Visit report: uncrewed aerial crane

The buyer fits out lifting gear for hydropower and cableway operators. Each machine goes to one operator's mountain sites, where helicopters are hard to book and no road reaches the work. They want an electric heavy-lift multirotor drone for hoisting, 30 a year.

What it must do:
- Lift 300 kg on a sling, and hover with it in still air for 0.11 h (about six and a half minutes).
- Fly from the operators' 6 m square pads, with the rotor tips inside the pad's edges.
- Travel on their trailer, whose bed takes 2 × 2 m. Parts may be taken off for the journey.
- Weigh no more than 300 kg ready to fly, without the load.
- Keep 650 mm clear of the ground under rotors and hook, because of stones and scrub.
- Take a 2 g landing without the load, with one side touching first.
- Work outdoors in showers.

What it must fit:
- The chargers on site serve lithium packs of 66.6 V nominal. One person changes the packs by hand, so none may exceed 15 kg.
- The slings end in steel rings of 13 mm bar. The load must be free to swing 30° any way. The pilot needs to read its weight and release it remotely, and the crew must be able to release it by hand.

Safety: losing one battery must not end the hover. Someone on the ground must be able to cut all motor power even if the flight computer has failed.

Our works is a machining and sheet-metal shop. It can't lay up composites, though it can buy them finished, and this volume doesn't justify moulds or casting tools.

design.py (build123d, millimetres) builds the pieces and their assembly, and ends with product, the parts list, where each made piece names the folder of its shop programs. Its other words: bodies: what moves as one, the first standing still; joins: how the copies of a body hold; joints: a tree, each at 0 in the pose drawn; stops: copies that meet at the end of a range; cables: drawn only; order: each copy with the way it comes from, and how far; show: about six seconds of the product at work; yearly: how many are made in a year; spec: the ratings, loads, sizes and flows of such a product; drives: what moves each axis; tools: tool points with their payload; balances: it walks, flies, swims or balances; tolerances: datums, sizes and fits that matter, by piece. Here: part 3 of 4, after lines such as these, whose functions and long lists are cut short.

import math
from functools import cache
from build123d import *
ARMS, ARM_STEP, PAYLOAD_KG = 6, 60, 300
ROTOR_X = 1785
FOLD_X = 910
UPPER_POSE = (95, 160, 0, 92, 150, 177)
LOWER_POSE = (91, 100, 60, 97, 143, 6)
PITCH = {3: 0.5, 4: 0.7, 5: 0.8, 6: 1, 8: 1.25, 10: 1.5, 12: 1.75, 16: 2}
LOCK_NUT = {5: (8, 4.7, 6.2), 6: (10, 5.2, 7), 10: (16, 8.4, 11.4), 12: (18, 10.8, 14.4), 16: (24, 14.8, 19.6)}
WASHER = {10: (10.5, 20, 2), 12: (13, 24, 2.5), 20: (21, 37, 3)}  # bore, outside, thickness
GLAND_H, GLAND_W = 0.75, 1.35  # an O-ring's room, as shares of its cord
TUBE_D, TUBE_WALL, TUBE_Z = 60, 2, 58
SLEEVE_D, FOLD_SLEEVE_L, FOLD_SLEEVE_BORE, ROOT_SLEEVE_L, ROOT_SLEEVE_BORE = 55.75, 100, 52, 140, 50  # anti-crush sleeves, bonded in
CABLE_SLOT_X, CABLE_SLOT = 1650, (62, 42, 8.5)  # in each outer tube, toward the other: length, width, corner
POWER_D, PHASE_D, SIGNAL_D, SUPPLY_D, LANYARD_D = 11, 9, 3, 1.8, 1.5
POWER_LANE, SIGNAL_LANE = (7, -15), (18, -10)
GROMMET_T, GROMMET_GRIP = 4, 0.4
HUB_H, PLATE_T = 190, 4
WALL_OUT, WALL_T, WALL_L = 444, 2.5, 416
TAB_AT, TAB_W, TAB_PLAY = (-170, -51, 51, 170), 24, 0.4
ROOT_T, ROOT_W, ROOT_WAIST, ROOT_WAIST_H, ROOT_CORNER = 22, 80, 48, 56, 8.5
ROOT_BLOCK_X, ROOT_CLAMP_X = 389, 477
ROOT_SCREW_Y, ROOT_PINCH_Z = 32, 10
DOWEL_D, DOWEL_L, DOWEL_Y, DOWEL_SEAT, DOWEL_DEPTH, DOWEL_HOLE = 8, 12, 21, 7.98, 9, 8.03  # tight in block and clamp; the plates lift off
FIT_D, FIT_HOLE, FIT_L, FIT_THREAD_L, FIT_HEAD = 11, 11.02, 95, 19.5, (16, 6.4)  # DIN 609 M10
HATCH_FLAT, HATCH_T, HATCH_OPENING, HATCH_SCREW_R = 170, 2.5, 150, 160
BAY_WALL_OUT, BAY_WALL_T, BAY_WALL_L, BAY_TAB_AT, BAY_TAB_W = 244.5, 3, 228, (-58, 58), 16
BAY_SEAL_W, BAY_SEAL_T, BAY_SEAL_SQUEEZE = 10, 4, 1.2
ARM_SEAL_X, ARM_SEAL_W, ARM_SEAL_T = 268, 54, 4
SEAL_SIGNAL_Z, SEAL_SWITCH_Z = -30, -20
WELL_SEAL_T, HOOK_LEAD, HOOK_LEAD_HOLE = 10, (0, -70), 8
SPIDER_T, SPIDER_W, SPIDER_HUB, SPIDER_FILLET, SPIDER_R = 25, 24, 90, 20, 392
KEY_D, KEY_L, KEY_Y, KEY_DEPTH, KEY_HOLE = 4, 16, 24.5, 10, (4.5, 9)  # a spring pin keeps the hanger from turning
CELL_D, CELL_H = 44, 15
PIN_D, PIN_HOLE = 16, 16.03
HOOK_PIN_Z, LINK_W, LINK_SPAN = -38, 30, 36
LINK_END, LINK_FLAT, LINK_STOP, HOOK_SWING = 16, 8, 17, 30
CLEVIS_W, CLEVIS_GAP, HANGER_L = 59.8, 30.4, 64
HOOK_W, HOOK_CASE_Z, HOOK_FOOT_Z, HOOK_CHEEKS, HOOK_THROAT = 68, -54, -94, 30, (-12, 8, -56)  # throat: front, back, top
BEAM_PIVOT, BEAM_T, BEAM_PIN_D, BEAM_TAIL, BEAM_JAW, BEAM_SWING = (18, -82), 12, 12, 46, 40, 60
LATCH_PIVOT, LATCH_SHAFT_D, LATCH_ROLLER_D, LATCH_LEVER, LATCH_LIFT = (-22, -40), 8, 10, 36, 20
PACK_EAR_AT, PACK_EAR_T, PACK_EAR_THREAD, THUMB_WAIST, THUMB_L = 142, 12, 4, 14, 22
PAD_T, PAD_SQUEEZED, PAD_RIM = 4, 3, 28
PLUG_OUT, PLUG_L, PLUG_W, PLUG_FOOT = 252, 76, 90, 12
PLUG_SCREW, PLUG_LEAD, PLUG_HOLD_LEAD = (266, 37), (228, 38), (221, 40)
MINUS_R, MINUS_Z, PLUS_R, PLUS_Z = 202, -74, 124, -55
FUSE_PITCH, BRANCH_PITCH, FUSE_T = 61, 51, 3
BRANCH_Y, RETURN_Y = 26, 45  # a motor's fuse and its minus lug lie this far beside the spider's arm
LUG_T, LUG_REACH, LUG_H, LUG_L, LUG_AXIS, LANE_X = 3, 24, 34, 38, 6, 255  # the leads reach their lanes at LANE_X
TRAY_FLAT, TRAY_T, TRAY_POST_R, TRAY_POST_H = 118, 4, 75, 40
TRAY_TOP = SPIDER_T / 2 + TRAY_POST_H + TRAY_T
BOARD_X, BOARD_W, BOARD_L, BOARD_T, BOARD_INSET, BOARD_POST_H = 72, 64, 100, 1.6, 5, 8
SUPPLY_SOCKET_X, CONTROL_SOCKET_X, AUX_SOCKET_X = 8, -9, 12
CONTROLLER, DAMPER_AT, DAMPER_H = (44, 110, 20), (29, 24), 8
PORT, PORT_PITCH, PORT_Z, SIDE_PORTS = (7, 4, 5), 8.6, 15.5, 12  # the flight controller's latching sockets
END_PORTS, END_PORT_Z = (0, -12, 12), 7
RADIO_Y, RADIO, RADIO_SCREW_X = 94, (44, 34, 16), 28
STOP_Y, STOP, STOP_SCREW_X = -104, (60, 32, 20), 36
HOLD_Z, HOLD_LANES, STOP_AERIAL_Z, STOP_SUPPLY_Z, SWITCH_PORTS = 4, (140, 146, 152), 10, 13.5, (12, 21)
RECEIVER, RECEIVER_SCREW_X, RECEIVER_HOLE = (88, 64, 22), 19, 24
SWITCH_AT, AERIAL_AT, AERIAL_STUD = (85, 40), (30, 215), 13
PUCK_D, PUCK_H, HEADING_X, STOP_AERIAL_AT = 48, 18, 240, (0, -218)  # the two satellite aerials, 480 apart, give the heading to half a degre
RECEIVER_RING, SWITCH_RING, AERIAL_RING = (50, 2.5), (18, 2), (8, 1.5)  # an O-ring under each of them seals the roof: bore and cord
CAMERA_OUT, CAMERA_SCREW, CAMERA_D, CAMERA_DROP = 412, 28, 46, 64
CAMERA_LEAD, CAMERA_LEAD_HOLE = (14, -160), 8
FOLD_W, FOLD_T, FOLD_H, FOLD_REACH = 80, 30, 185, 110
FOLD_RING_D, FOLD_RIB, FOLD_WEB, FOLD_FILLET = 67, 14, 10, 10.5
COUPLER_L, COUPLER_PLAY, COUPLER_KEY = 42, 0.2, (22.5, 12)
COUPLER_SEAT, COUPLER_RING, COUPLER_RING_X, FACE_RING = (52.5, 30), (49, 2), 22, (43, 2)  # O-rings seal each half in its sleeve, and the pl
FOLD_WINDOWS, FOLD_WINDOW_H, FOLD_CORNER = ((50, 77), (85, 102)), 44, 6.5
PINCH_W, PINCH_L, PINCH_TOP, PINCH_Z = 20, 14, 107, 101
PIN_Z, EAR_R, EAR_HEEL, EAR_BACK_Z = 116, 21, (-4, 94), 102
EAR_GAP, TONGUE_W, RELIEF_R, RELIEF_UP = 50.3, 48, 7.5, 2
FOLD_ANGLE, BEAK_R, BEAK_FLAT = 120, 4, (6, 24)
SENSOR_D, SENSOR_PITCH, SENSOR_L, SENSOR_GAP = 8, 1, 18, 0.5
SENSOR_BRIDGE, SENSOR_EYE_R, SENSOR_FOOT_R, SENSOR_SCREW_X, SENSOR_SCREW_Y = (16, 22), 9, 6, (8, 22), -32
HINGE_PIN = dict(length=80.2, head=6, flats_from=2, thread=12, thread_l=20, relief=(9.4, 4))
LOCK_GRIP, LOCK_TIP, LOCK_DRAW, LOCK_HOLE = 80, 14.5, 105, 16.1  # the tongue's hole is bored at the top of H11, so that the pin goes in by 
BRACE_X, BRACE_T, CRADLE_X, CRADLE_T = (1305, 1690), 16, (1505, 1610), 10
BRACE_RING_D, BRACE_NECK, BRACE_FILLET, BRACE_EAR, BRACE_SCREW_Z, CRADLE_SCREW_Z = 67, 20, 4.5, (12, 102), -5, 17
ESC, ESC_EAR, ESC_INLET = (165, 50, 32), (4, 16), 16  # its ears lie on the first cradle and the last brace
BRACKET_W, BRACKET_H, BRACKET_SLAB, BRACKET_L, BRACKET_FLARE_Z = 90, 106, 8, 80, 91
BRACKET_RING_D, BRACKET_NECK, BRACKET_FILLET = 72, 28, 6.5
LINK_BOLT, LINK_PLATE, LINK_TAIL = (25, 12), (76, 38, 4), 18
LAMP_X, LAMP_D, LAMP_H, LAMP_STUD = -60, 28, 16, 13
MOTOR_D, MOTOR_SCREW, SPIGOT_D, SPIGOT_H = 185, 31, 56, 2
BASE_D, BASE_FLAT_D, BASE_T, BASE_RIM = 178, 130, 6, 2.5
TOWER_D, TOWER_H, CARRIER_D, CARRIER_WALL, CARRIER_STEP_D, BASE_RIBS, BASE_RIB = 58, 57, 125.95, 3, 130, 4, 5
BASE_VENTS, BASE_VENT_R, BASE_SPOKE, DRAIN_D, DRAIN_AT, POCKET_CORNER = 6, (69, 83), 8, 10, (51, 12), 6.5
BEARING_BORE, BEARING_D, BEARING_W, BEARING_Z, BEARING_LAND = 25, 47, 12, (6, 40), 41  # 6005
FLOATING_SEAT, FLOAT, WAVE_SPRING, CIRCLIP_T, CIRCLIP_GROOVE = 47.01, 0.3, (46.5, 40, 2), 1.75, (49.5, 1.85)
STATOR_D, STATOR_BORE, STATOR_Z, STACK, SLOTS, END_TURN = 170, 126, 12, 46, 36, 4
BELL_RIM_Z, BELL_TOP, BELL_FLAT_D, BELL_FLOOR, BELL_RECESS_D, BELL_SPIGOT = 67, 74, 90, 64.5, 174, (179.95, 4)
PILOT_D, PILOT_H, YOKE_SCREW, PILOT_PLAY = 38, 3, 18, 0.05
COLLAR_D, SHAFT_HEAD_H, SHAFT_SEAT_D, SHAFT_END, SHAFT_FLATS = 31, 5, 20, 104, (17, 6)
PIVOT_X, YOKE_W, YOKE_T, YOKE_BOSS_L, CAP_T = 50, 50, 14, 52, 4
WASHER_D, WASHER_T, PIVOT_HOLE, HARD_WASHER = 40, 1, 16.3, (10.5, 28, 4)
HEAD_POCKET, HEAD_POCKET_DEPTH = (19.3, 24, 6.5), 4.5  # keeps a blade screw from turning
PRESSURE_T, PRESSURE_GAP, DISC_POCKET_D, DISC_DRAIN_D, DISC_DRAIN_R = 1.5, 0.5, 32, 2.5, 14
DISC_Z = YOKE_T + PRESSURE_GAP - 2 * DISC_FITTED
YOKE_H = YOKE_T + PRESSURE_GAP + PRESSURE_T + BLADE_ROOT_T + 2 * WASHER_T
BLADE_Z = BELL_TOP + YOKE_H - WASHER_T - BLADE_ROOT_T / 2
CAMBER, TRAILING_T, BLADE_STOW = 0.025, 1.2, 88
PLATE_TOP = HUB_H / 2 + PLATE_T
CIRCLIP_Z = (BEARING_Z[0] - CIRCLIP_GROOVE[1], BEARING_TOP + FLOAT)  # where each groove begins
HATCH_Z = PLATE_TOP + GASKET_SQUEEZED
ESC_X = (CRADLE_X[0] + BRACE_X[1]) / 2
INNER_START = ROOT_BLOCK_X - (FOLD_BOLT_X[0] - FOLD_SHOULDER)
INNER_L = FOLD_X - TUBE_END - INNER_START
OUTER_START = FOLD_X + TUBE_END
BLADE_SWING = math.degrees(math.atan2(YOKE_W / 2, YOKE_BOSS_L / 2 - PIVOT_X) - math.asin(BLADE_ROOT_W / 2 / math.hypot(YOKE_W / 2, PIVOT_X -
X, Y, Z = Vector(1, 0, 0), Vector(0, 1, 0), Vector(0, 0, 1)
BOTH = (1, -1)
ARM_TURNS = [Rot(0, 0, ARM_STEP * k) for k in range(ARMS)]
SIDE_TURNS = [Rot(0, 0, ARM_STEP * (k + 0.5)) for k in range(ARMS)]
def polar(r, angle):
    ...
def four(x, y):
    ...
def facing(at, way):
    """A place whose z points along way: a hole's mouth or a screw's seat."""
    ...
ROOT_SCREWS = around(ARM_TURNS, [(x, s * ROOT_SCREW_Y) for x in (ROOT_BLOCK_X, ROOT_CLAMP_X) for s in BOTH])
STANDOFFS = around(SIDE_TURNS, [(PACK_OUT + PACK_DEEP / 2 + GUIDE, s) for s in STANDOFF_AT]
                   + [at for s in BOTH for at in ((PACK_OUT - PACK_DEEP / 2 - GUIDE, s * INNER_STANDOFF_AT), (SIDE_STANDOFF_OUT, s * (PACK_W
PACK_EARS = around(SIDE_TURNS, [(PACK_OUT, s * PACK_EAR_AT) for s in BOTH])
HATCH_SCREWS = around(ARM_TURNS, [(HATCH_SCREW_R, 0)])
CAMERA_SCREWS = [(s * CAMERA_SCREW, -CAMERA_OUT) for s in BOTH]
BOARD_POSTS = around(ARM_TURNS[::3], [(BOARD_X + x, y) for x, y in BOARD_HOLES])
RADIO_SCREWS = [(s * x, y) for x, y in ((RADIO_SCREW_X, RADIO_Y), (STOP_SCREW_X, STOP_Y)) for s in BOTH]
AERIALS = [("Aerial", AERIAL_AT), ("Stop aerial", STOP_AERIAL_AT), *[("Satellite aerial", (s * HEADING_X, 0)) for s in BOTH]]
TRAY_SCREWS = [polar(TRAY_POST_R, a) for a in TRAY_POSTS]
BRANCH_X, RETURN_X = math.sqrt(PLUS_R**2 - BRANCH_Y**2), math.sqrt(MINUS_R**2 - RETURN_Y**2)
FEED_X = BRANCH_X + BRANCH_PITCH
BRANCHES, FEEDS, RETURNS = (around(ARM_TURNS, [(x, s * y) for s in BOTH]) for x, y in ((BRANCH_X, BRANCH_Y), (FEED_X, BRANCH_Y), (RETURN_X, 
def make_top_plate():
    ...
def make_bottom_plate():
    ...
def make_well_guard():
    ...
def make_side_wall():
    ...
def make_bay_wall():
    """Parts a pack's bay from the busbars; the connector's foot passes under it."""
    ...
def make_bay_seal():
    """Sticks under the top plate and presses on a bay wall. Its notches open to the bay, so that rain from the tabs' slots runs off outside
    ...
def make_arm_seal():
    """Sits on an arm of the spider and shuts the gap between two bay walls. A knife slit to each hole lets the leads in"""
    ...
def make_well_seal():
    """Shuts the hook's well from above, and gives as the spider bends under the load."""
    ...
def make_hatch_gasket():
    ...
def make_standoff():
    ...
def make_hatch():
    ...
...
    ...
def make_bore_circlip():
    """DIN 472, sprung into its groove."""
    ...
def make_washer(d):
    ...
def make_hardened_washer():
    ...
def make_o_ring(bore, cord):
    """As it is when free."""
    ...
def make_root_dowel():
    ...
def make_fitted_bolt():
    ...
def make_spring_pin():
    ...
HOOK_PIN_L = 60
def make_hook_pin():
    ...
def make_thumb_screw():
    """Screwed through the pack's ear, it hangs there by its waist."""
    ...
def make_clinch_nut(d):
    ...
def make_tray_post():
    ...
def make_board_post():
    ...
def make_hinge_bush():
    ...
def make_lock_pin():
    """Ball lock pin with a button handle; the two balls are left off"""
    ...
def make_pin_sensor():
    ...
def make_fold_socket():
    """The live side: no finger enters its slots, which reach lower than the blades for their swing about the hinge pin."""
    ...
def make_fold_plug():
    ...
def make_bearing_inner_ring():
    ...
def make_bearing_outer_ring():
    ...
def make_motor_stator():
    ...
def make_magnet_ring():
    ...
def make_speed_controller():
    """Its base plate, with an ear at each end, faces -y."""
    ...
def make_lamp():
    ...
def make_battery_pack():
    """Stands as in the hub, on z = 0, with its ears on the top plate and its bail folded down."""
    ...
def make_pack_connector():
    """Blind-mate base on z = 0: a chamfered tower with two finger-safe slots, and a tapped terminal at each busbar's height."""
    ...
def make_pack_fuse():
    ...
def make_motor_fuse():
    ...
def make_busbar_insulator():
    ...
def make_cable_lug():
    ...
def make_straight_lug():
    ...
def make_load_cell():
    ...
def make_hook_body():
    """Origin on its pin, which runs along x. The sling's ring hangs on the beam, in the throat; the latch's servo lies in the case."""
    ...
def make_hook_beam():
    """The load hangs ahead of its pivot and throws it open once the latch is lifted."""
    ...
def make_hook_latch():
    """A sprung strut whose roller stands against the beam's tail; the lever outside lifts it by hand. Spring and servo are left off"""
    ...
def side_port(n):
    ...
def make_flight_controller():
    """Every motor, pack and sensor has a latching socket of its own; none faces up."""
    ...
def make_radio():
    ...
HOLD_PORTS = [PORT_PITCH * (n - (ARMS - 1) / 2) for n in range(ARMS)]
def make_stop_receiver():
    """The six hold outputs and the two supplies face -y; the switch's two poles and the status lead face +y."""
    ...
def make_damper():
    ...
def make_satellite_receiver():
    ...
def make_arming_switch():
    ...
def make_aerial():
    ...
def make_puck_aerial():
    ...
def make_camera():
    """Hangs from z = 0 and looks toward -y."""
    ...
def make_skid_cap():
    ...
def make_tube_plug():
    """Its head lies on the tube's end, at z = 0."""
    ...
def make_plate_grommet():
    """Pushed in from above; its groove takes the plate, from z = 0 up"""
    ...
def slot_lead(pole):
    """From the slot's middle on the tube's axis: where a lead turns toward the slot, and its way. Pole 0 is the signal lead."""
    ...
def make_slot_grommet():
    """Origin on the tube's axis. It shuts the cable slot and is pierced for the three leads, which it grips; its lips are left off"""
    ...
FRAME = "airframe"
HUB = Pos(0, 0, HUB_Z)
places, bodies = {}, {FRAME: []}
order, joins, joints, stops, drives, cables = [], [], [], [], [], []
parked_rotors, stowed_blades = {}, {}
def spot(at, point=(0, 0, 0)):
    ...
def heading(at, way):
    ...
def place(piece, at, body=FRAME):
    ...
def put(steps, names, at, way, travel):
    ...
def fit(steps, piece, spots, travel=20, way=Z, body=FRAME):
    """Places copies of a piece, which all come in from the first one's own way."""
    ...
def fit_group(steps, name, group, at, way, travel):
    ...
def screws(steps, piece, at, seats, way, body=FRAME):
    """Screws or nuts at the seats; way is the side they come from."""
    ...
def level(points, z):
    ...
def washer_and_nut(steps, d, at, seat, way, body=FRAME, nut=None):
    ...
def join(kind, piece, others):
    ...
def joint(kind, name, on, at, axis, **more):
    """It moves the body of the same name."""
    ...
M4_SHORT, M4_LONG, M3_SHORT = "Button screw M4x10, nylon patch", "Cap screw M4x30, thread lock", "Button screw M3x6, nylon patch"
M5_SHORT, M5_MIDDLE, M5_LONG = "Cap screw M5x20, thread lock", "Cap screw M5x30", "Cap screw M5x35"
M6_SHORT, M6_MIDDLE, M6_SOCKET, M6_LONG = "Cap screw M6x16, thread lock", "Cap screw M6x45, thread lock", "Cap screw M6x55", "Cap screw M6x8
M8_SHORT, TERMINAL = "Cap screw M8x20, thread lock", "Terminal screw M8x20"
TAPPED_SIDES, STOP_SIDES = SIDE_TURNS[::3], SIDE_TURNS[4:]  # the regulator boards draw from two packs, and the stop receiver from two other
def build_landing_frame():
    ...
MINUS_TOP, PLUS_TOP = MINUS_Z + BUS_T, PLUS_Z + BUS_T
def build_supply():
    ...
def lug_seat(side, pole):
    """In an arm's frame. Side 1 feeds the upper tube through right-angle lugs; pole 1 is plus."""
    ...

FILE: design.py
def connect_arms():
    """Once the leads lie in the inner tubes. Every screw stands beside the spider, in reach from above."""
    fit(order, "Cable lug", [HUB * turn * lug_seat(1, pole) for turn in ARM_TURNS for pole in BOTH])
    for turn in ARM_TURNS:  # these slide in under the spider
        order.append({"put": [place("Straight lug", HUB * turn * lug_seat(-1, pole)) for pole in BOTH], "path": [heading(turn, (0, -POWER_D, 0)), [0, 0, HUB_H]]})
    fit(order, "Motor fuse", [HUB * turn * Pos((BRANCH_X + FEED_X) / 2, s * BRANCH_Y, PLUS_TOP) for turn in ARM_TURNS for s in BOTH])
    screws(order, TERMINAL, HUB, level(BRANCHES + FEEDS, PLUS_TOP + FUSE_T) + level(RETURNS, MINUS_TOP + LUG_T), Z)


UPPER_PIN = HUB * Pos(0, 0, HOOK_PIN_Z)
HOOK = UPPER_PIN * Pos(0, 0, -LINK_SPAN)


def dowel_roots(side):
    """Through a plate that is screwed down; side 1 is the top one."""
    for k, turn in enumerate(ARM_TURNS, 1):
        for piece, x in (("Root block", ROOT_BLOCK_X), ("Root clamp", ROOT_CLAMP_X)):
            seats = [HUB * turn * facing((x, s * DOWEL_Y, side * (PLATE_TOP - DOWEL_L)), side * Z) for s in BOTH]
            join("press", f"{piece}-{k}", fit(order, "Root dowel", seats, DOWEL_L + 3))


def build_load_path():
    steps = []
    spider, = fit(steps, "Load spider", [HUB])
    join("press", spider, fit(steps, "Spring pin", [HUB * Pos(0, KEY_Y, KEY_DEPTH - SPIDER_T / 2)], way=-Z))
    for turn in ARM_TURNS:
        join("glue", spider, fit(steps, "Arm seal", [HUB * turn * Pos(ARM_SEAL_X, 0, 0) * Plane.YZ.location], SPIDER_R - LANE_X))
        fit(steps, "Root block", [HUB * turn * Pos(ROOT_BLOCK_X, 0, 0)], way=X)
        screws(steps, M8_SHORT, HUB * turn, [(ROOT_BLOCK_X + ROOT_T / 2, 0, 0)], X)
    join("glue", spider, fit(steps, "Well seal", [HUB * Pos(0, 0, -SPIDER_T / 2 - WELL_SEAL_T)], way=-Z))
    hanger, = fit(steps, "Hook hanger", [UPPER_PIN], HANGER_L + 5, -Z)
    fit(steps, "Load cell", [HUB * Pos(0, 0, SPIDER_T / 2)], HANGER_L)
    fit(steps, "Lock nut M16", [HUB * Pos(0, 0, SPIDER_T / 2 + CELL_H)], 30)  # only snug, so that the cell bears the whole load
    link, = fit(steps, "Cross link", [UPPER_PIN * Pos(0, 0, -LINK_SPAN / 2)], 40, -Z, "hook pitch")
    fit(steps, "Hook pin", [UPPER_PIN * facing((0, CLEVIS_W / 2 - HOOK_PIN_L, 0), Y)], 85)
    washer_and_nut(steps, 12, UPPER_PIN, (0, CLEVIS_W / 2 - HOOK_PIN_L, 0), -Y)
    hook, latch, beam = (place(piece, HOOK, body) for piece, body in (("Hook body", "hook roll"), ("Hook latch", "hook latch"), ("Hook beam", "hook release")))
    put(steps, [hook, latch, beam], HOOK, -Z, 40)
    fit(steps, "Hook pin", [HOOK * facing((CLEVIS_W / 2 - HOOK_PIN_L, 0, 0), X)], 85, body="hook roll")
    washer_and_nut(steps, 12, HOOK, (CLEVIS_W / 2 - HOOK_PIN_L, 0, 0), -X, "hook roll")
    fit_group(order, "load path", steps, HUB, Z, 200)
    fit(order, "Root clamp", [HUB * turn * Pos(ROOT_CLAMP_X, 0, 0) for turn in ARM_TURNS])
    for seat in level(ROOT_SCREWS, -PLATE_TOP):  # one by one, between the legs
        screws(order, M6_SHORT, HUB, [seat], -Z)
    dowel_roots(-1)

    for name, on, at, axis, fork in (("hook pitch", FRAME, UPPER_PIN, Y, hanger), ("hook roll", "hook pitch", HOOK, X, hook)):
        joint("hinge", name, on, at, axis, range=[-HOOK_SWING, HOOK_SWING], holds_by="load")
        stops.extend({"joint": name, "at": s * HOOK_SWING, "between": [link, fork]} for s in BOTH)
    # The rated load presses the beam's tail on the latch with 1.3 kN, in line with the latch's pivot: lifting it takes 1.5 N m, and a quarter of a second.
    joint("hinge", "hook latch", "hook roll", HOOK * Pos(0, *LATCH_PIVOT), X, range=[0, LATCH_LIFT])
    drives.append({"joint": "hook latch", "by": [hook, latch], "rated": 2, "peak": 4, "speed": 90})
    joint("hinge", "hook release", "hook roll", HOOK * Pos(0, *BEAM_PIVOT), X, range=[0, BEAM_SWING], after={"hook latch": LATCH_LIFT}, holds_by=[latch, beam])
    stops.extend({"joint": "hook release", "at": angle, "between": [beam, hook]} for angle in (0, BEAM_SWING))


def fit_tube(steps, piece, start, sleeves, way, body):
    """A tube with its sleeves bonded in; each sleeve is (piece, its place in the tube)."""
    group = []
    name, = fit(group, piece, [start], body=body)
    for kind, at in sleeves:
        join("glue", name, fit(group, kind, [start * at], ROOT_SLEEVE_L + 5, -X, body))
    fit_group(steps, f"sleeved {name}", group, start, way, ROOT_SLEEVE_L + 5)
    return name


def bolt_fold_half(steps, half, tubes, at, body):
    screws(steps, M6_LONG, at, [(x, FOLD_W / 2, z) for x, z in FOLD_BOLTS], Y, body)
    screws(steps, M5_SHORT, at, [(x, PINCH_W / 2, z) for x, z in PINCH_SCREWS], Y, body)
    join("clamp", half, tubes)


FORK = Pos(FOLD_X, 0, 0) * Rot(0, 0, 180)
SENSOR = SENSOR_SEAT * Pos(0, 0, LOCK_GRIP + LOCK_TIP - FOLD_W + SENSOR_GAP)


def fit_couplers(steps, piece, at, travel, body):
    """Both of a fold half's connectors, each with the O-ring that seals it in its sleeve."""
    names = fit(steps, piece, [at * Pos(0, 0, s * TUBE_Z) for s in BOTH], travel, X, body)
    fit(steps, "Connector O-ring", [at * facing((COUPLER_RING_X, 0, s * TUBE_Z), X) for s in BOTH], FOLD_REACH, body=body)
    return names


def build_inner_arm(k):
    arm, far_end = HUB * ARM_TURNS[k], Pos(INNER_L, 0, 0) * Rot(0, 0, 180)
    sleeves = (("Root sleeve", Location()), ("Fold sleeve", far_end))
    tubes = [fit_tube(order, "Inner tube", arm * Pos(INNER_START, 0, s * TUBE_Z), sleeves, X, FRAME) for s in BOTH]
    screws(order, M6_MIDDLE, arm, [(ROOT_CLAMP_X, ROOT_WAIST / 2, s * ROOT_PINCH_Z) for s in BOTH], Y)
    join("clamp", f"Root clamp-{k + 1}", tubes)
    at, steps = arm * FORK, []
    fork, = fit(steps, "Fold fork", [at])
    fit_couplers(steps, "Fold socket", at, FOLD_REACH + 5, FRAME)
    fit(steps, "Sensor bracket", [at * SENSOR_SEAT])
    screws(steps, M4_LONG, at * SENSOR_SEAT, level(SENSOR_SCREWS, SENSOR_BRIDGE[1]), Z)
    fit(steps, "Pin sensor, thread lock", [at * SENSOR])  # screwed in to a feeler gauge on the seated pin
    fit_group(order, f"fork {k + 1}", steps, at, -X, FOLD_REACH)
    bolt_fold_half(order, fork, tubes, at, FRAME)  # the cross bolts follow the leads and their lugs
    fit(order, "Fitted bolt", [arm * facing((ROOT_BLOCK_X, ROOT_W / 2, s * TUBE_Z), Y) for s in BOTH], FIT_L + 5)
    for n, s in enumerate(BOTH, 2 * k + 1):
        washer_and_nut(order, 10, arm, (ROOT_BLOCK_X, -ROOT_W / 2, s * TUBE_Z), -Y)
        join("glue", f"Root sleeve-{n}", fit(order, "Cable grommet", [arm * Pos(INNER_START - GROMMET_T, 0, s * TUBE_Z) * Plane.YZ.location], 12, -Z))


BOARDS = [HUB * turn * Pos(BOARD_X, 0, TRAY_TOP + BOARD_POST_H) for turn in ARM_TURNS[::3]]
HATCH_TOP = HATCH_Z + HATCH_T


def seal_roof(steps, piece, ring, seat):
    fit(steps, piece, [HUB * Pos(*seat) * Pos(0, 0, GLAND_H * ring[1] / 2)])


def close_hub():
    fit(order, "Tray post", [HUB * Pos(x, y, SPIDER_T / 2) for x, y in TRAY_SCREWS])
    fit(order, "Avionics tray", [HUB * Pos(0, 0, TRAY_TOP - TRAY_T)])
    screws(order, M4_SHORT, HUB, level(TRAY_SCREWS, TRAY_TOP), Z)
    fit(order, "Board post", [HUB * Pos(x, y, TRAY_TOP) for x, y in BOARD_POSTS])
    fit(order, "Damper", [HUB * Pos(x, y, TRAY_TOP) for x, y in four(*DAMPER_AT)])
    fit(order, "Regulator board", BOARDS)
    fit(order, "Flight controller", [HUB * Pos(0, 0, TRAY_TOP + DAMPER_H)])
    fit(order, "Radio", [HUB * Pos(0, RADIO_Y, TRAY_TOP)])
    fit(order, "Stop receiver", [HUB * Pos(0, STOP_Y, TRAY_TOP)])
    screws(order, M3_SHORT, HUB, level(BOARD_POSTS, TRAY_TOP + BOARD_POST_H + BOARD_T) + level(four(*DAMPER_AT), TRAY_TOP + DAMPER_H + 2) + level(RADIO_SCREWS, TRAY_TOP + 2), Z)
    fit(order, "Standoff", [HUB * Pos(x, y, -HUB_H / 2) for x, y in STANDOFFS])
    for seat in level(STANDOFFS, -PLATE_TOP):
        screws(order, M4_SHORT, HUB, [seat], -Z)
    fit(order, "Camera", [HUB * Pos(0, -CAMERA_OUT, -PLATE_TOP)], way=-Z)
    screws(order, M4_SHORT, HUB, level(CAMERA_SCREWS, -PLATE_TOP - 6), -Z)
    fit(order, "Side wall", [HUB * turn * Pos(WALL_OUT - WALL_T, 0, -TAB_PLAY / 2) * Plane.YZ.location for turn in SIDE_TURNS], way=Y)
    bay_walls = [HUB * turn * Pos(BAY_WALL_OUT - BAY_WALL_T, 0, 0) * Plane.YZ.location for turn in SIDE_TURNS]
    join("glue", "Bottom plate-1", fit(order, "Bay wall", bay_walls, way=Y))  # bedded in silicone sealant, which also fills the play round the connector's foot

    top = []
    plate, = fit(top, "Top plate", [HUB * Pos(0, 0, HUB_H / 2)])
    join("press", plate, screws(top, "Clinch nut", HUB, level(PACK_EARS, HUB_H / 2), -Z))
    join("glue", plate, fit(top, "Bay seal", [HUB * turn * Pos(BAY_WALL_OUT, 0, HUB_H / 2 - BAY_SEAL_T) for turn in SIDE_TURNS], way=-Z))
    join("glue", plate, fit(top, "Hatch gasket", [HUB * Pos(0, 0, PLATE_TOP)]))
    for piece, at in AERIALS:
        seal_roof(top, "Aerial O-ring", AERIAL_RING, (*at, PLATE_TOP))
        fit(top, piece, [HUB * Pos(*at, PLATE_TOP)])
        screws(top, "Lock nut M6", HUB, [(*at, HUB_H / 2)], -Z)
    fit_group(order, "top", top, HUB, Z, 40)
    screws(order, M6_SHORT, HUB, level(ROOT_SCREWS, PLATE_TOP), Z)
    dowel_roots(1)
    screws(order, M4_SHORT, HUB, level(STANDOFFS, PLATE_TOP), Z)

    lid = []
    fit(lid, "Hatch", [HUB * Pos(0, 0, HATCH_Z)])
    seal_roof(lid, "Receiver O-ring", RECEIVER_RING, (0, 0, HATCH_TOP))
    fit(lid, "Satellite receiver", [HUB * Pos(0, 0, HATCH_TOP)])
    screws(lid, M4_SHORT, HUB, [(s * RECEIVER_SCREW_X, 0, HATCH_Z) for s in BOTH], -Z)
    seal_roof(lid, "Switch O-ring", SWITCH_RING, (*SWITCH_AT, HATCH_TOP))
    fit(lid, "Arming switch", [HUB * Pos(*SWITCH_AT, HATCH_TOP)], 25)
    screws(lid, "Thin nut M16, thread lock", HUB, [(*SWITCH_AT, HATCH_Z)], -Z)
    fit_group(order, "hatch", lid, HUB, Z, 40)
    screws(order, M4_SHORT, HUB, level(HATCH_SCREWS, HATCH_TOP), Z)

ESC_Y = (BRACE_NECK + ESC[1]) / 2
LINK_OUT = BRACKET_NECK / 2 + LINK_PLATE[2]


def pinch_necks(steps, piece, arm, points, half, body):
    """These screws are tightened to 2 N m over the nut's running torque; the slit stays open."""
    screws(steps, piece, arm, [(x, half, z) for x, z in points], Y, body)
    screws(steps, "Lock nut M5", arm, [(x, -half, z) for x, z in points], -Y, body)


def build_outer_arm(k):
    arm, body, lock, steps = HUB * ARM_TURNS[k], f"fold {k + 1}", f"lock {k + 1}", []
    fold, tip = arm * Pos(FOLD_X, 0, 0), arm * Pos(ROTOR_X, 0, 0)
    tongue, = fit(steps, "Fold tongue", [fold], body=body)
    for s in BOTH:
        join("press", tongue, fit(steps, "Hinge bush", [fold * facing((0, s * TONGUE_W / 2, PIN_Z), s * Y)], body=body))
    for s, plug in zip(BOTH, fit_couplers(steps, "Fold plug", fold, FOLD_REACH + 20, body)):  # 50 Shore A: the arm's own weight squeezes the face rings
        join("glue", plug, fit(steps, "Face O-ring", [fold * facing((GLAND_H * FACE_RING[1] / 2 - COUPLER_PLAY, 0, s * TUBE_Z), -X)], body=body))
    ways_up = [arm * Rot(turn, 0, 0) for turn in (0, 180)]
    tubes = [fit_tube(steps, piece, at * Pos(OUTER_START, 0, TUBE_Z), [("Fold sleeve", Location())], X, body) for piece, at in zip(("Outer tube", "Lower outer tube"), ways_up)]
    bolt_fold_half(steps, tongue, tubes, fold, body)
    for x in sorted(BRACE_X + CRADLE_X):
        brace, = fit(steps, "Arm brace" if x in BRACE_X else "Controller cradle", [arm * Pos(x, 0, 0)], ROTOR_X + BRACKET_L - x, X, body)
        join("clamp", brace, tubes)
    pinch_necks(steps, M5_MIDDLE, arm, [(BRACE_X[0], BRACE_SCREW_Z), (CRADLE_X[1], CRADLE_SCREW_Z)], BRACE_NECK / 2, body)
    for at, held in zip(ways_up, tubes):
        join("glue", held, fit(steps, "Slot grommet", [at * Pos(CABLE_SLOT_X, 0, TUBE_Z)], 15, -Z, body))
    for turn in (0, 180):
        fit(steps, "Speed controller", [arm * Pos(ESC_X, 0, BRACE_SCREW_Z) * Rot(turn, 0, 0) * Pos(0, ESC_Y, 0)], 50, Y, body)
    pinch_necks(steps, M5_LONG, arm, [(x, BRACE_SCREW_Z) for x in (CRADLE_X[0], BRACE_X[1])], BRACE_NECK / 2 + ESC_EAR[0], body)
    for turn, held in zip((0, 180), tubes):
        join("clamp", held, fit(steps, "Motor bracket", [tip * Rot(turn, 0, 0)], BRACKET_W, X, body))
        join("press", held, fit(steps, "Tube plug", [tip * Rot(turn, 0, 0) * facing((BRACKET_L / 2, 0, TUBE_Z), X)], 25, body=body))
    lamp, (near, far) = [], (tip * Rot(turn, 0, 0) * Pos(0, 0, BRACKET_NECK / 2) for turn in (-90, 90))
    fit(lamp, "Link plate", [near], body=body)
    screws(lamp, "Red lamp" if k == ARMS // 2 else "White lamp", tip, [(LAMP_X, LINK_OUT, 0)], Y, body)
    screws(lamp, "Lock nut M6", tip, [(LAMP_X, BRACKET_NECK / 2, 0)], -Y, body)
    fit_group(steps, f"lamp {k + 1}", lamp, tip, Y, 40)
    fit(steps, "Link plate", [far], 40, body=body)
    screws(steps, M6_MIDDLE, tip, [(x, LINK_OUT, z) for x, z in four(*LINK_BOLT)], Y, body)
    screws(steps, "Lock nut M6", tip, [(x, -LINK_OUT, z) for x, z in four(*LINK_BOLT)], -Y, body)
    fit_group(order, f"outer arm {k + 1}", steps, arm, X, 60)

    fit(order, "Hinge pin", [fold * facing((0, FOLD_W / 2, PIN_Z), Y)], 105)
    washer_and_nut(order, 12, fold, (0, FOLD_W / 2 - HINGE_PIN["length"], PIN_Z), -Y)
    pin_at = fold * facing((0, FOLD_W / 2, -PIN_Z), Y)
    pin, = fit(order, "Lock pin", [pin_at], LOCK_DRAW, body=lock)
    joint("slide", lock, FRAME, pin_at, Z, range=[0, LOCK_DRAW], comes_out=True)
    # The folded arm lies on the fork's beaks, and the lock pin then goes through the stow holes: 100 N m puts 4.4 kN on it.
    # To come within 2 x 2 m, the outer arms are taken off at their hinge pins, in opposite pairs; no lead crosses the fold.
    joint("hinge", body, FRAME, fold * Pos(0, 0, PIN_Z), -Y, range=[0, FOLD_ANGLE], after={lock: LOCK_DRAW}, holds_by=[pin, tongue])
    stops.extend({"joint": body, "at": angle, "between": [tongue, f"Fold fork-{k + 1}"]} for angle in (0, FOLD_ANGLE))


def build_drive(k, side):
    """One motor with its propeller; side 1 is the upper one."""
    fixed, turning, hand = f"fold {k + 1}", f"{'upper' if side > 0 else 'lower'} rotor {k + 1}", side * (-1) ** k
    foot = HUB * ARM_TURNS[k] * Pos(ROTOR_X, 0, 0) * Rot(90 - 90 * side, 0, 0) * Pos(0, 0, BRACKET_H)
    pose = (UPPER_POSE if side > 0 else LOWER_POSE)[k] - ARM_STEP * k
    rotor = foot * Rot(0, 0, side * pose)

    steps = []
    base, = fit(steps, "Motor base", [foot], body=fixed)
    stator, = fit(steps, "Motor stator", [foot], TOWER_H, body=fixed)
    join("glue", base, [stator])
    (located, first), (floating, second) = ([place(f"Bearing {ring} ring", foot * Pos(0, 0, z), body) for ring, body in (("outer", fixed), ("inner", turning))] for z in BEARING_Z)
    put(steps, [located, first], foot, -Z, 25)
    join("press", base, [located])
    join("snap", base, fit(steps, "Bore circlip", [foot * Pos(0, 0, BEARING_Z[0] - CIRCLIP_T)], 10, -Z, fixed))
    fit(steps, "Bearing spacer", [rotor * Pos(0, 0, BEARING_Z[0] + BEARING_W)], 40, body=turning)
    fit(steps, "Wave spring", [foot * Pos(0, 0, BEARING_Z[1] - WAVE_SPRING[2])], 25, body=fixed)
    put(steps, [floating, second], foot, Z, 25)
    join("snap", base, fit(steps, "Bore circlip", [foot * Pos(0, 0, CIRCLIP_Z[1])], 10, body=fixed))
    join("press", fit(steps, "Motor shaft", [rotor], SHAFT_END + 10, -Z, turning)[0], [first, second])
    fit_group(order, f"{turning} spindle", steps, foot, Z, 20)
    screws(order, M6_SHORT, foot, level(four(MOTOR_SCREW, MOTOR_SCREW), BASE_T), Z, fixed)

    steps = []
    bell, = fit(steps, "Motor bell", [rotor], body=turning)
    ring, = fit(steps, "Magnet ring", [rotor], way=-Z, body=turning)
    join("glue", bell, [ring])
    fit_group(order, f"{turning} bell", steps, foot, Z, SHAFT_END)
    washer_and_nut(order, SHAFT_SEAT_D, rotor, (0, 0, BELL_TOP + PILOT_H), Z, turning, "Shaft nut, thread lock")

    steps, cap_top = [], BELL_TOP + YOKE_H + CAP_T
    pivots = [rotor * Rot(0, 0, turn) * Pos(PIVOT_X, 0, BLADE_Z) for turn in (0, 180)]

    def on_pivots(z):  # from the yoke's underside
        return [at * Pos(0, 0, BELL_TOP + z - BLADE_Z) for at in pivots]

    lifted = YOKE_T + PRESSURE_GAP
    yoke, = fit(steps, "Blade yoke", [rotor * Pos(0, 0, BELL_TOP)], body=turning)
    fit(steps, "Blade screw", [at * Rot(180, 0, 0) for at in on_pivots(HEAD_POCKET_DEPTH)], 60, body=turning)
    fit(steps, "Disc spring", on_pivots(DISC_Z), 50, body=turning)
    fit(steps, "Disc spring", [at * Rot(180, 0, 0) for at in on_pivots(lifted)], 50, -Z, turning)
    fit(steps, "Pressure washer", on_pivots(lifted), 45, body=turning)
    washers = fit(steps, "Friction washer", on_pivots(lifted + PRESSURE_T), 45, body=turning)
    blades = [place("Blade CCW" if hand > 0 else "Blade CW", at * Rot(90 - 90 * side, 0, 0), f"{turning} blade {n}") for n, at in enumerate(pivots, 1)]
    put(steps, blades, rotor, Z, 45)
    fit(steps, "Friction washer", on_pivots(YOKE_H - WASHER_T), 30, body=turning)
    fit(steps, "Blade cap", [rotor * Pos(0, 0, cap_top - CAP_T)], 30, body=turning)
    fit(steps, "Hardened washer", on_pivots(YOKE_H + CAP_T), 25, body=turning)
    fit(steps, "Lock nut M10", on_pivots(YOKE_H + CAP_T + HARD_WASHER[2]), body=turning)
    fit_group(order, f"{turning} propeller", steps, foot, Z, 40)
    screws(order, M6_MIDDLE, rotor, level(four(YOKE_SCREW, YOKE_SCREW), cap_top), Z, turning)

    joint("hinge", turning, fixed, foot, hand * side * Z)
    # Hover at 580 kg takes 39 N m above and 32 below, at 2,200 rpm. At 2,750 rpm the rotors lift 1.6 times that weight, and 1.4 times on packs run down to 54 V.
    drives.append({"joint": turning, "by": [stator, ring], "rated": 48, "peak": 65, "speed": 2800 * 6})
    parked_rotors[turning] = hand * (90 - pose) % 360  # the yoke lies across the arm
    swing = round(BLADE_SWING, 1)
    for n, (at, name, lining, inward) in enumerate(zip(pivots, blades, washers, BOTH), 1):
        # The nut is tight on the screw's shoulder: 30 N m puts 170 MPa on its 89 mm2. The disc springs alone press washers and root against the cap,
        # for 4 N m of friction. In flight the blade's own pull keeps it spread.
        joint("hinge", f"{turning} blade {n}", turning, at, Z, range=[-swing, swing], holds_by=[lining, name])
        stops.extend({"joint": f"{turning} blade {n}", "at": s * swing, "between": [name, yoke]} for s in BOTH)
        stowed_blades[f"{turning} blade {n}"] = side * inward * BLADE_STOW


def fit_packs():
    fit(order, "Battery pack", [HUB * turn * Pos(0, 0, PAD_SQUEEZED - HUB_H / 2) for turn in SIDE_TURNS], 210)
    screws(order, "Pack thumb screw", HUB, level(PACK_EARS, PLATE_TOP + PACK_EAR_T), Z)


# ---------------------------------------------------------------- wiring

def run(at, corners, body=FRAME):
    return [(body, Vector(spot(at, p))) for p in corners]


def cable(d, colour, corners):
    """Straight from corner to corner, with bends of a little over three diameters."""
    ways = [(b[1] - a[1]).normalized() for a, b in zip(corners, corners[1:])]
    through = [(*corners[0], ways[0])]
    for (body, corner), before, after in zip(corners[1:], ways, ways[1:]):
        cut = 3.2 * d * math.tan(math.radians(before.get_angle(after)) / 2)
        through += [(body, corner - before * cut, before), (body, corner + after * cut, after)] if cut > 0.01 else [(body, corner, after)]
    through.append((*corners[-1], ways[-1]))
    cables.append({"d": d, "finish": f"{colour} rubber", "through": [[body, [round(v, 2) for v in p], [round(v, 4) for v in way]] for body, p, way in through]})


SOCKET_Z, PORT_LEVEL = BOARD_T + 2.5, TRAY_TOP + DAMPER_H + PORT_Z


def from_port(n):
    """The start of a lead in the flight controller's side; the sockets count anticlockwise, from the first lead of arm 6."""
    half, n = divmod(n % (2 * SIDE_PORTS), SIDE_PORTS)
    x, y, _ = side_port(n)
    return run(HUB * ARM_TURNS[3 * half], [(x, y, PORT_LEVEL), (x + 16 + (CONTROLLER[1] / 2 - abs(y)) / 2, y, PORT_LEVEL)])


def through_slot(side, pole):
    """In an arm's frame: the corner at which a lead turns toward its tube's slot, and its end on the speed controller."""
    (start, way), at = slot_lead(pole), Rot(90 - 90 * side, 0, 0) * Pos(CABLE_SLOT_X, 0, TUBE_Z)
    face = side * BRACE_SCREW_Z + ESC[2] / 2 - TUBE_Z
    return [spot(at, point) for point in (start, start + way * (face - start.Z) / way.Z)]


def wire_arm(k):
    """The upper tube feeds the controller on +y, which drives the lower motor. All leads lie fixed, and end on each side of the fold's connectors."""
    arm, body, port = HUB * ARM_TURNS[k], f"fold {k + 1}", 4 * (k + 1)
    socket_x, plug_x, esc_end = FOLD_X - COUPLER_PLAY - COUPLER_L, FOLD_X + COUPLER_PLAY + COUPLER_L, ESC_X + ESC[0] / 2
    past_seal, mouth = ARM_SEAL_X + 22, INNER_START - 23
    for side in BOTH:
        axis = side * TUBE_Z
        for colour, pole in zip(("red", "black"), BOTH):
            y, z, (corner, inlet) = pole * POWER_LANE[0], axis + POWER_LANE[1], through_slot(side, pole * side)
            lug = spot(lug_seat(side, pole), (0, LUG_REACH, LUG_H) if side > 0 else (0, LUG_L, LUG_AXIS))
            hub = [(*lug[:2], z), (LANE_X, y, z)] if side > 0 else [(LANE_X, y, lug[2]), (past_seal, y, lug[2]), (mouth, y, z)]
            cable(POWER_D, colour, run(arm, [lug, *hub, (socket_x, y, z)]))
            rise = [(BRACE_X[0], y, z), (CRADLE_X[0], y, corner[2])] * (side > 0)
            cable(POWER_D, colour, run(arm, [(plug_x, y, z), *rise, corner, inlet], body))
        y, z, (corner, inlet) = SIGNAL_LANE[0], axis + SIGNAL_LANE[1], through_slot(side, 0)
        under_spider = [(MINUS_R + 25, -y, SEAL_SIGNAL_Z), (past_seal - 8, -y, SEAL_SIGNAL_Z), (past_seal + 15, y, SEAL_SIGNAL_Z), (mouth + 5, y, z)]
        hub = [(MINUS_R, side * y, PORT_LEVEL), *([(LANE_X, y, z)] if side > 0 else under_spider)]
        cable(SIGNAL_D, "white", from_port(port + 1 + (side > 0)) + run(arm, [*hub, (socket_x, y, z)]))
        cable(SIGNAL_D, "white", run(arm, [(plug_x, y, z), (corner[0] - 90, y, z), (corner[0] - 50, y, axis), corner, inlet], body))
        for j in (-1, 0, 1):
            (x, y), lane = polar(sum(BASE_VENT_R) / 2, 143 - 7 * j), side * (ESC_Y + 6 + (PHASE_D + 2) * j)
            out = [(esc_end, lane, BRACE_SCREW_Z), (esc_end + 26, lane, BRACE_SCREW_Z)]
            cable(PHASE_D, "black", run(arm, out + [(ROTOR_X + x, side * y, -axis), (ROTOR_X + x, side * y, -side * (BRACKET_H + STATOR_Z - END_TURN))], body))
    x, z = polar(LAMP_D / 2, 150)
    cable(SIGNAL_D, "black", run(arm, [(esc_end, LINK_OUT + 4, z), (ROTOR_X + LAMP_X + x, LINK_OUT + 4, z)], body))

    # The pin sensor's lead is tied along the outside of the lower tube.
    end, behind = (spot(FORK * SENSOR, (0, 0, SENSOR_L + out)) for out in (0, 12))
    seal, waist, beside = (-SIGNAL_LANE[0], SEAL_SWITCH_Z), (-ROOT_WAIST / 2 - 4, SEAL_SWITCH_Z), [Vector(*polar(TUBE_D / 2 + 4, angle)) - (0, TUBE_Z) for angle in (133, 180, 225)]
    hub = [(MINUS_R + 15, waist[0], PORT_LEVEL), (MINUS_R + 40, *seal), (past_seal, *seal), (ROOT_BLOCK_X - 20, *waist), (ROOT_CLAMP_X + 23, *waist), (ROOT_CLAMP_X + 63, beside[0].X, beside[0].Y)]
    round_the_tube = [(FOLD_X - FOLD_REACH - back, 1.1 * p.X, p.Y) for back, p in zip((65, 45, 25), beside)]
    along_the_fork = [(FOLD_X - FOLD_REACH, -TUBE_D / 2, -PINCH_Z), (FOLD_X - 2 * FOLD_T, -FOLD_W / 2, -PIN_Z), (FOLD_X - EAR_R, behind[1], -PIN_Z)]
    cable(SIGNAL_D, "black", from_port(port) + run(arm, [*hub, *round_the_tube, *along_the_fork, behind, end]))
    post, out = FOLD_X - (FOLD_WINDOWS[0][1] + FOLD_WINDOWS[1][0]) / 2, FOLD_W / 2 + 9  # the lock pin's lanyard is looped round this post
    lanyard = run(arm, [(post + 20, out, TUBE_Z - 10), (post, out, 0), (post, FOLD_WEB / 2, 0)])
    cable(LANYARD_D, "black", run(arm, [(FOLD_X - PIN_D / 2, out, -PIN_Z)], f"lock {k + 1}") + lanyard)


PLUG_TOP, DECK, LEAD_Z, ROOF_Z = PLUG_FOOT - HUB_H / 2, TRAY_TOP + DAMPER_H + END_PORT_Z, TRAY_TOP + BOARD_POST_H + SOCKET_Z, HUB_H / 2 - SIGNAL_D
STUD_END, FC_END = PLATE_TOP - AERIAL_STUD, CONTROLLER[1] / 2


def supply_pair(side, at, corners):
    """From that pack's auxiliary output."""
    out, along = PLUG_LEAD
    for colour, row in (("black", 0), ("red", 3)):
        cable(SUPPLY_D, colour, run(HUB * side, [(out + row, -along, PLUG_TOP), (out + row, -along, LEAD_Z + row)]) + run(at, level(corners, LEAD_Z + row)))


def wire_hub():
    for k, side in enumerate(SIDE_TURNS):  # each pack's own data lead
        cable(SIGNAL_D, "yellow", from_port(4 * k + 7) + run(HUB * side, [(*PLUG_LEAD, PORT_LEVEL), (*PLUG_LEAD, PLUG_TOP)]))
    for turn, side in zip(ARM_TURNS[::3], TAPPED_SIDES):
        supply_pair(side, HUB * turn, [(BOARD_X + SUPPLY_SOCKET_X, BOARD_L / 2 + out) for out in (20, 0)])
        x, y = BOARD_X + CONTROL_SOCKET_X, -BOARD_L / 2 - 18
        cable(SIGNAL_D, "white", run(HUB * turn, [(x, -BOARD_L / 2, LEAD_Z), (x, y, LEAD_Z), (-END_PORTS[1], y, DECK), (-END_PORTS[1], -FC_END, DECK)]))
    aux = [(BOARD_X + AUX_SOCKET_X, -BOARD_L / 2, LEAD_Z), (BOARD_X + AUX_SOCKET_X, -BOARD_L / 2 - 28, LEAD_Z)]
    y, low = aux[1][1], TRAY_TOP + HOLD_Z
    into_well = [(BOARD_X - 25, y, low), (2, y, low), (2, y, 16), (*HOOK_LEAD, 2), (*HOOK_LEAD, -36), (50, -60, -55)]
    inlet_z = (HOOK_CASE_Z - LINK_STOP) / 2
    cable(SIGNAL_D, "black", run(HUB, aux + into_well) + run(HOOK, [(0, -HOOK_W / 2 - 20, -5), (0, -HOOK_W / 2 - 20, inlet_z), (0, -HOOK_W / 2, inlet_z)], "hook roll"))
    under, ring_z = -PLATE_TOP - 12, -25
    round_the_well = level([polar(PLUS_R + 26, angle) for angle in range(180, 241, 30)], ring_z)
    down = run(HUB * ARM_TURNS[3], aux + [(128, y, LEAD_Z), (128, y, ring_z)])
    cable(SIGNAL_D, "black", down + run(HUB, round_the_well + [(*CAMERA_LEAD, ring_z), (*CAMERA_LEAD, under - 6), (0, 17 - CAMERA_OUT, under)]))
    cell_z, y = SPIDER_T / 2 + CELL_H / 2, -FC_END - 12
    cable(SIGNAL_D, "black", run(HUB, [(0, -CELL_D / 2, cell_z), (0, y, cell_z), (0, y, DECK), (0, -FC_END, DECK)]))
    cable(SIGNAL_D, "white", run(HUB, [(0, RADIO_Y - RADIO[1] / 2, DECK - 3), (0, FC_END, DECK)]))
    cable(SIGNAL_D, "black", run(HUB, [(10, RADIO_Y + RADIO[1] / 2, TRAY_TOP + 8), (*AERIAL_AT, TRAY_TOP + 8), (*AERIAL_AT, STUD_END)]))
    x, y, hole = END_PORTS[2], FC_END + 12, RECEIVER_HOLE / 4
    cable(SIGNAL_D, "black", run(HUB, [(0, hole, HATCH_TOP), (0, hole, ROOF_Z), (x, y, ROOF_Z), (x, y, DECK), (x, FC_END, DECK)]))
    for s in BOTH:  # from the satellite aerials
        dip = [(s * HEADING_X, 0, STUD_END), (s * HEADING_X, 0, STUD_END - 12), (s * (HEADING_X - 20), 0, STUD_END - 12)]
        cable(SIGNAL_D, "black", run(HUB, dip + [(s * (HEADING_X - 45), -hole, ROOF_Z), (s * hole, -hole, ROOF_Z), (s * hole, -hole, HATCH_TOP)]))


def wire_stop():
    """Of these leads only the status lead goes to the flight controller."""
    front, back, low = STOP_Y + STOP[1] / 2, STOP_Y - STOP[1] / 2, TRAY_TOP + HOLD_Z
    for n, (x, r) in enumerate(zip(HOLD_PORTS, HOLD_LANES + HOLD_LANES[::-1])):  # a hold lead to each pack, three each way round the tray
        angle, step = 150 + ARM_STEP * n, ARM_STEP // 2 * (1 if x > 0 else -1)
        lane = [(x, back), (x, -r), *[polar(r, a) for a in range(270 + step, angle + 1, step)]]
        cable(SIGNAL_D, "orange", run(HUB, level(lane, low)) + run(HUB * Rot(0, 0, angle), [(*PLUG_HOLD_LEAD, low), (*PLUG_HOLD_LEAD, PLUG_TOP)]))
    for side, x in zip(STOP_SIDES, (HOLD_PORTS[0], HOLD_PORTS[-1])):
        supply_pair(side, HUB, [(x, back - 20), (x, back)])
    (x, y), z = SWITCH_AT, HATCH_TOP - 15
    for port, s in zip(SWITCH_PORTS, BOTH):  # one for each of the switch's poles
        over = [(x - 3 * s, y - 7), (x - 3 * s, 3 * s - FC_END), (port, 3 * s - FC_END - 8)]
        cable(SIGNAL_D, "orange", run(HUB, level(over, z) + [(port, front + 8, DECK), (port, front, DECK)]))
    cable(SIGNAL_D, "white", run(HUB, [(-END_PORTS[2], front, DECK), (-END_PORTS[2], -FC_END, DECK)]))
    z = TRAY_TOP + STOP_AERIAL_Z
    cable(SIGNAL_D, "black", run(HUB, [(0, back, z), (*STOP_AERIAL_AT, z), (*STOP_AERIAL_AT, STUD_END)]))


def build():
    build_landing_frame()
    build_supply()
    build_load_path()
    for k in range(ARMS):
        build_inner_arm(k)
    connect_arms()
    close_hub()
    for k in range(ARMS):
        build_outer_arm(k)
        for side in BOTH:
            build_drive(k, side)
        wire_arm(k)
    fit_packs()
    wire_hub()
    wire_stop()


def copies(name, piece):
    return [at * piece for at in places[name]]


build()

if __name__ == "__main__":
    assembly = Compound(children=[
        *copies("Skid", make_skid()),  # Skid
        *copies("Skid tee", make_skid_tee()),  # Skid tee
        *copies("Strut", make_strut()),  # Strut
        *copies("Cap screw M6x45, thread lock", make_cap_screw(6, 45)),  # Cap screw M6x45, thread lock
        *copies("Strut socket", make_strut_socket()),  # Strut socket
        *copies("Cap screw M6x55", make_cap_screw(6, 55)),  # Cap screw M6x55
        *copies("Lock nut M6", make_lock_nut(6)),  # Lock nut M6
        *copies("Leg", make_leg()),  # Leg
        *copies("Leg socket", make_leg_socket()),  # Leg socket
        *copies("Skid cap", make_skid_cap()),  # Skid cap
        *copies("Cross tube", make_cross_tube()),  # Cross tube
        *copies("Bottom plate", make_bottom_plate()),  # Bottom plate
        *copies("Cap screw M6x16, thread lock", make_cap_screw(6, 16)),  # Cap screw M6x16, thread lock
        *copies("Well guard", make_well_guard()),  # Well guard
        *copies("Plate grommet", make_plate_grommet()),  # Plate grommet
        *copies("Pack pad", make_pack_pad()),  # Pack pad
        *copies("Pack connector", make_pack_connector()),  # Pack connector
        *copies("Busbar insulator", make_busbar_insulator()),  # Busbar insulator
        *copies("Cap screw M8x20, thread lock", make_cap_screw(8, 20)),  # Cap screw M8x20, thread lock
        *copies("Minus busbar", make_minus_busbar()),  # Minus busbar
        *copies("Busbar nut", make_clinch_nut(8)),  # Busbar nut
        *copies("Terminal screw M8x20", make_terminal_screw()),  # Terminal screw M8x20
        *copies("Plus busbar", make_plus_busbar()),  # Plus busbar
        *copies("Pack fuse", make_pack_fuse()),  # Pack fuse
        *copies("Load spider", make_load_spider()),  # Load spider
        *copies("Spring pin", make_spring_pin()),  # Spring pin
        *copies("Arm seal", make_arm_seal()),  # Arm seal
        *copies("Well seal", make_well_seal()),  # Well seal
        *copies("Root block", make_root_block()),  # Root block
        *copies("Hook hanger", make_hook_hanger()),  # Hook hanger
        *copies("Load cell", make_load_cell()),  # Load cell
        *copies("Lock nut M16", make_lock_nut(16)),  # Lock nut M16
        *copies("Cross link", make_cross_link()),  # Cross link
        *copies("Hook pin", make_hook_pin()),  # Hook pin
        *copies("Washer M12", make_washer(12)),  # Washer M12
        *copies("Lock nut M12", make_lock_nut(12)),  # Lock nut M12
        *copies("Hook body", make_hook_body()),  # Hook body
        *copies("Hook latch", make_hook_latch()),  # Hook latch
        *copies("Hook beam", make_hook_beam()),  # Hook beam
        *copies("Root clamp", make_root_clamp()),  # Root clamp
        *copies("Root dowel", make_root_dowel()),  # Root dowel
        *copies("Inner tube", make_inner_tube()),  # Inner tube
        *copies("Root sleeve", make_root_sleeve()),  # Root sleeve
        *copies("Fold sleeve", make_fold_sleeve()),  # Fold sleeve
        *copies("Fitted bolt", make_fitted_bolt()),  # Fitted bolt
        *copies("Cable grommet", make_cable_grommet()),  # Cable grommet
        *copies("Fold fork", make_fold_fork()),  # Fold fork
        *copies("Fold socket", make_fold_socket()),  # Fold socket
        *copies("Connector O-ring", make_o_ring(*COUPLER_RING)),  # Connector O-ring
        *copies("Sensor bracket", make_sensor_bracket()),  # Sensor bracket
        *copies("Cap screw M4x30, thread lock", make_cap_screw(4, 30)),  # Cap screw M4x30, thread lock
        *copies("Pin sensor, thread lock", make_pin_sensor()),  # Pin sensor, thread lock
        *copies("Cap screw M6x80, thread lock", make_cap_screw(6, 80)),  # Cap screw M6x80, thread lock
        *copies("Cap screw M5x20, thread lock", make_cap_screw(5, 20)),  # Cap screw M5x20, thread lock
        *copies("Cable lug", make_cable_lug()),  # Cable lug
        *copies("Straight lug", make_straight_lug()),  # Straight lug
        *copies("Motor fuse", make_motor_fuse()),  # Motor fuse
        *copies("Tray post", make_tray_post()),  # Tray post
        *copies("Avionics tray", make_avionics_tray()),  # Avionics tray
        *copies("Button screw M4x10, nylon patch", make_button_screw(4, 10)),  # Button screw M4x10, nylon patch
        *copies("Board post", make_board_post()),  # Board post
        *copies("Damper", make_damper()),  # Damper
        *copies("Regulator board", make_regulator_board()),  # Regulator board
        *copies("Flight controller", make_flight_controller()),  # Flight controller
        *copies("Radio", make_radio()),  # Radio
        *copies("Stop receiver", make_stop_receiver()),  # Stop receiver
        *copies("Button screw M3x6, nylon patch", make_button_screw(3, 6)),  # Button screw M3x6, nylon patch
        *copies("Camera", make_camera()),  # Camera
        *copies("Standoff", make_standoff()),  # Standoff
        *copies("Side wall", make_side_wall()),  # Side wall
        *copies("Bay wall", make_bay_wall()),  # Bay wall
        *copies("Top plate", make_top_plate()),  # Top plate
        *copies("Clinch nut", make_clinch_nut(6)),  # Clinch nut
        *copies("Bay seal", make_bay_seal()),  # Bay seal
        *copies("Hatch gasket", make_hatch_gasket()),  # Hatch gasket
        *copies("Aerial", make_aerial()),  # Aerial
        *copies("Stop aerial", make_puck_aerial()),  # Stop aerial
        *copies("Satellite aerial", make_puck_aerial()),  # Satellite aerial
        *copies("Aerial O-ring", make_o_ring(*AERIAL_RING)),  # Aerial O-ring
        *copies("Hatch", make_hatch()),  # Hatch
        *copies("Satellite receiver", make_satellite_receiver()),  # Satellite receiver
        *copies("Receiver O-ring", make_o_ring(*RECEIVER_RING)),  # Receiver O-ring
        *copies("Arming switch", make_arming_switch()),  # Arming switch
        *copies("Switch O-ring", make_o_ring(*SWITCH_RING)),  # Switch O-ring
        *copies("Thin nut M16, thread lock", make_thin_nut()),  # Thin nut M16, thread lock
        *copies("Fold tongue", make_fold_tongue()),  # Fold tongue
        *copies("Hinge bush", make_hinge_bush()),  # Hinge bush
        *copies("Fold plug", make_fold_plug()),  # Fold plug
        *copies("Face O-ring", make_o_ring(*FACE_RING)),  # Face O-ring
        *copies("Outer tube", make_outer_tube()),  # Outer tube
        *copies("Lower outer tube", make_lower_outer_tube()),  # Lower outer tube
        *copies("Arm brace", make_arm_brace()),  # Arm brace
        *copies("Controller cradle", make_controller_cradle()),  # Controller cradle
        *copies("Slot grommet", make_slot_grommet()),  # Slot grommet
        *copies("Speed controller", make_speed_controller()),  # Speed controller
        *copies("Cap screw M5x30", make_cap_screw(5, 30)),  # Cap screw M5x30
        *copies("Cap screw M5x35", make_cap_screw(5, 35)),  # Cap screw M5x35
        *copies("Lock nut M5", make_lock_nut(5)),  # Lock nut M5
        *copies("Motor bracket", make_motor_bracket()),  # Motor bracket
        *copies("Tube plug", make_tube_plug()),  # Tube plug
        *copies("Link plate", make_link_plate()),  # Link plate
        *copies("White lamp", make_lamp()),  # White lamp
        *copies("Hinge pin", make_hinge_pin()),  # Hinge pin
        *copies("Lock pin", make_lock_pin()),  # Lock pin
        *copies("Motor base", make_motor_base()),  # Motor base
        *copies("Motor stator", make_motor_stator()),  # Motor stator
        *copies("Bearing outer ring", make_bearing_outer_ring()),  # Bearing outer ring
        *copies("Bearing inner ring", make_bearing_inner_ring()),  # Bearing inner ring
        *copies("Bore circlip", make_bore_circlip()),  # Bore circlip
        *copies("Bearing spacer", make_bearing_spacer()),  # Bearing spacer
        *copies("Wave spring", make_wave_spring()),  # Wave spring
        *copies("Motor shaft", make_motor_shaft()),  # Motor shaft
        *copies("Motor bell", make_motor_bell()),  # Motor bell
        *copies("Magnet ring", make_magnet_ring()),  # Magnet ring
        *copies("Washer M20", make_washer(20)),  # Washer M20
        *copies("Shaft nut, thread lock", make_shaft_nut()),  # Shaft nut, thread lock

        *copies("Blade yoke", make_blade_yoke()),  # Blade yoke
        *copies("Friction washer", make_friction_washer()),  # Friction washer
        *copies("Blade CCW", make_blade_ccw()),  # Blade CCW
        *copies("Blade cap", make_blade_cap()),  # Blade cap
        *copies("Blade screw", make_blade_screw()),  # Blade screw
        *copies("Disc spring", make_disc_spring()),  # Disc spring
        *copies("Pressure washer", make_pressure_washer()),  # Pressure washer
        *copies("Hardened washer", make_hardened_washer()),  # Hardened washer
        *copies("Washer M10", make_washer(10)),  # Washer M10
        *copies("Lock nut M10", make_lock_nut(10)),  # Lock nut M10
        *copies("Blade CW", make_blade_cw()),  # Blade CW
        *copies("Red lamp", make_lamp()),  # Red lamp
        *copies("Battery pack", make_battery_pack()),  # Battery pack
        *copies("Pack thumb screw", make_thumb_screw()),  # Pack thumb screw
    ])


def made(name, material, finish):
    return {name: {"folder": name.lower().replace(" ", "_"), "material": material, "finish": finish}}


def unit(name, sold_as, material, finish, grams, threads=()):
    return {name: {"bought": sold_as, "material": material, "finish": finish, "grams": grams, **({"threads": list(threads)} if threads else {})}}


def thread(male, d, start, end, at=(0, 0), pitch=None):
    return {"male": male, "d": d, "pitch": pitch or PITCH[d], "from": [*at, start], "to": [*at, end]}


PLAIN, STRONG = "aluminium 6061-T6", "aluminium 7075-T6"
BLACK, BRIGHT = "black anodised", "aluminium"
MOTOR = "frameless brushless outrunner motor 170 x 46, 36 slots, 42 poles, sensorless, 56 KV, 48 N m, 65 N m peak"
CARGO_HOOK = "cargo release hook 750 kg, latched pivoting load beam, release servo 12 V 8 W, 2 N m, and hand lever"
BLADE = "folding propeller blade for a 1,500 mm rotor, {}, 3,000 rpm, foam core, steel root bush 16, balanced in pairs, marked with hand and arrow"
ARM_TUBE = "roll-wrapped carbon tube 60 x 56, 0/90 lay-up with glass skins, {:g} long, cut and drilled by its supplier"
pieces = {}
for names, material, finish in (
    (("Top plate", "Bottom plate", "Side wall", "Hatch", "Avionics tray", "Well guard", "Leg", "Strut", "Skid", "Cross tube"), PLAIN, BLACK),
    (("Arm brace", "Controller cradle", "Sensor bracket", "Skid tee", "Leg socket", "Strut socket", "Motor base", "Motor bell"), PLAIN, BLACK),
    (("Root block", "Root clamp", "Load spider", "Cross link", "Fold fork", "Fold tongue", "Blade yoke", "Blade cap"), STRONG, BLACK),
    (("Motor bracket",), STRONG, BRIGHT),
    (("Standoff", "Link plate", "Fold sleeve", "Root sleeve", "Bearing spacer"), PLAIN, BRIGHT),
    (("Hook hanger", "Motor shaft"), "alloy steel 42CrMo4", "zinc steel"),  # from bar that is sold hardened and tempered
    (("Hinge pin", "Blade screw"), "stainless steel 420", "stainless steel"),
    (("Pressure washer",), "stainless steel 304", "stainless steel"),
    (("Plus busbar", "Minus busbar"), "copper", "tin"),
    (("Bay wall",), "PC V0", "black plastic"),
    (("Friction washer",), "acetal (POM)", "black plastic"),
    (("Pack pad", "Well seal", "Bay seal", "Hatch gasket"), "foam", "black rubber"),  # closed-cell EPDM
    (("Cable grommet", "Arm seal"), "rubber EPDM", "black rubber"),
    (("Regulator board",), "FR4", "green"),
):
    for name in names:
        pieces |= made(name, material, finish)
for name, standard in (
    (M3_SHORT, "ISO7380 M3x6"), (M4_SHORT, "ISO7380 M4x10"), (M4_LONG, "ISO4762 M4x30"), (M5_SHORT, "ISO4762 M5x20"), (M5_MIDDLE, "ISO4762 M5x30"), (M5_LONG, "ISO4762 M5x35"),
    (M6_SHORT, "ISO4762 M6x16"), (M6_MIDDLE, "ISO4762 M6x45"), (M6_SOCKET, "ISO4762 M6x55"), (M6_LONG, "ISO4762 M6x80"), (M8_SHORT, "ISO4762 M8x20"),
    *((f"Lock nut M{d}", f"ISO7040 M{d}") for d in LOCK_NUT), *((f"Washer M{d}", f"ISO7089 M{d}") for d in WASHER), ("Shaft nut, thread lock", "ISO4035 M20x1.5"),
    ("Thin nut M16, thread lock", "ISO4035 M16x1.5"), ("Clinch nut", "CLINCH M6"), ("Bearing inner ring", "BEARING 6005"), ("Bearing outer ring", "BEARING 6005"),
):
    pieces[name] = {"bought": standard}
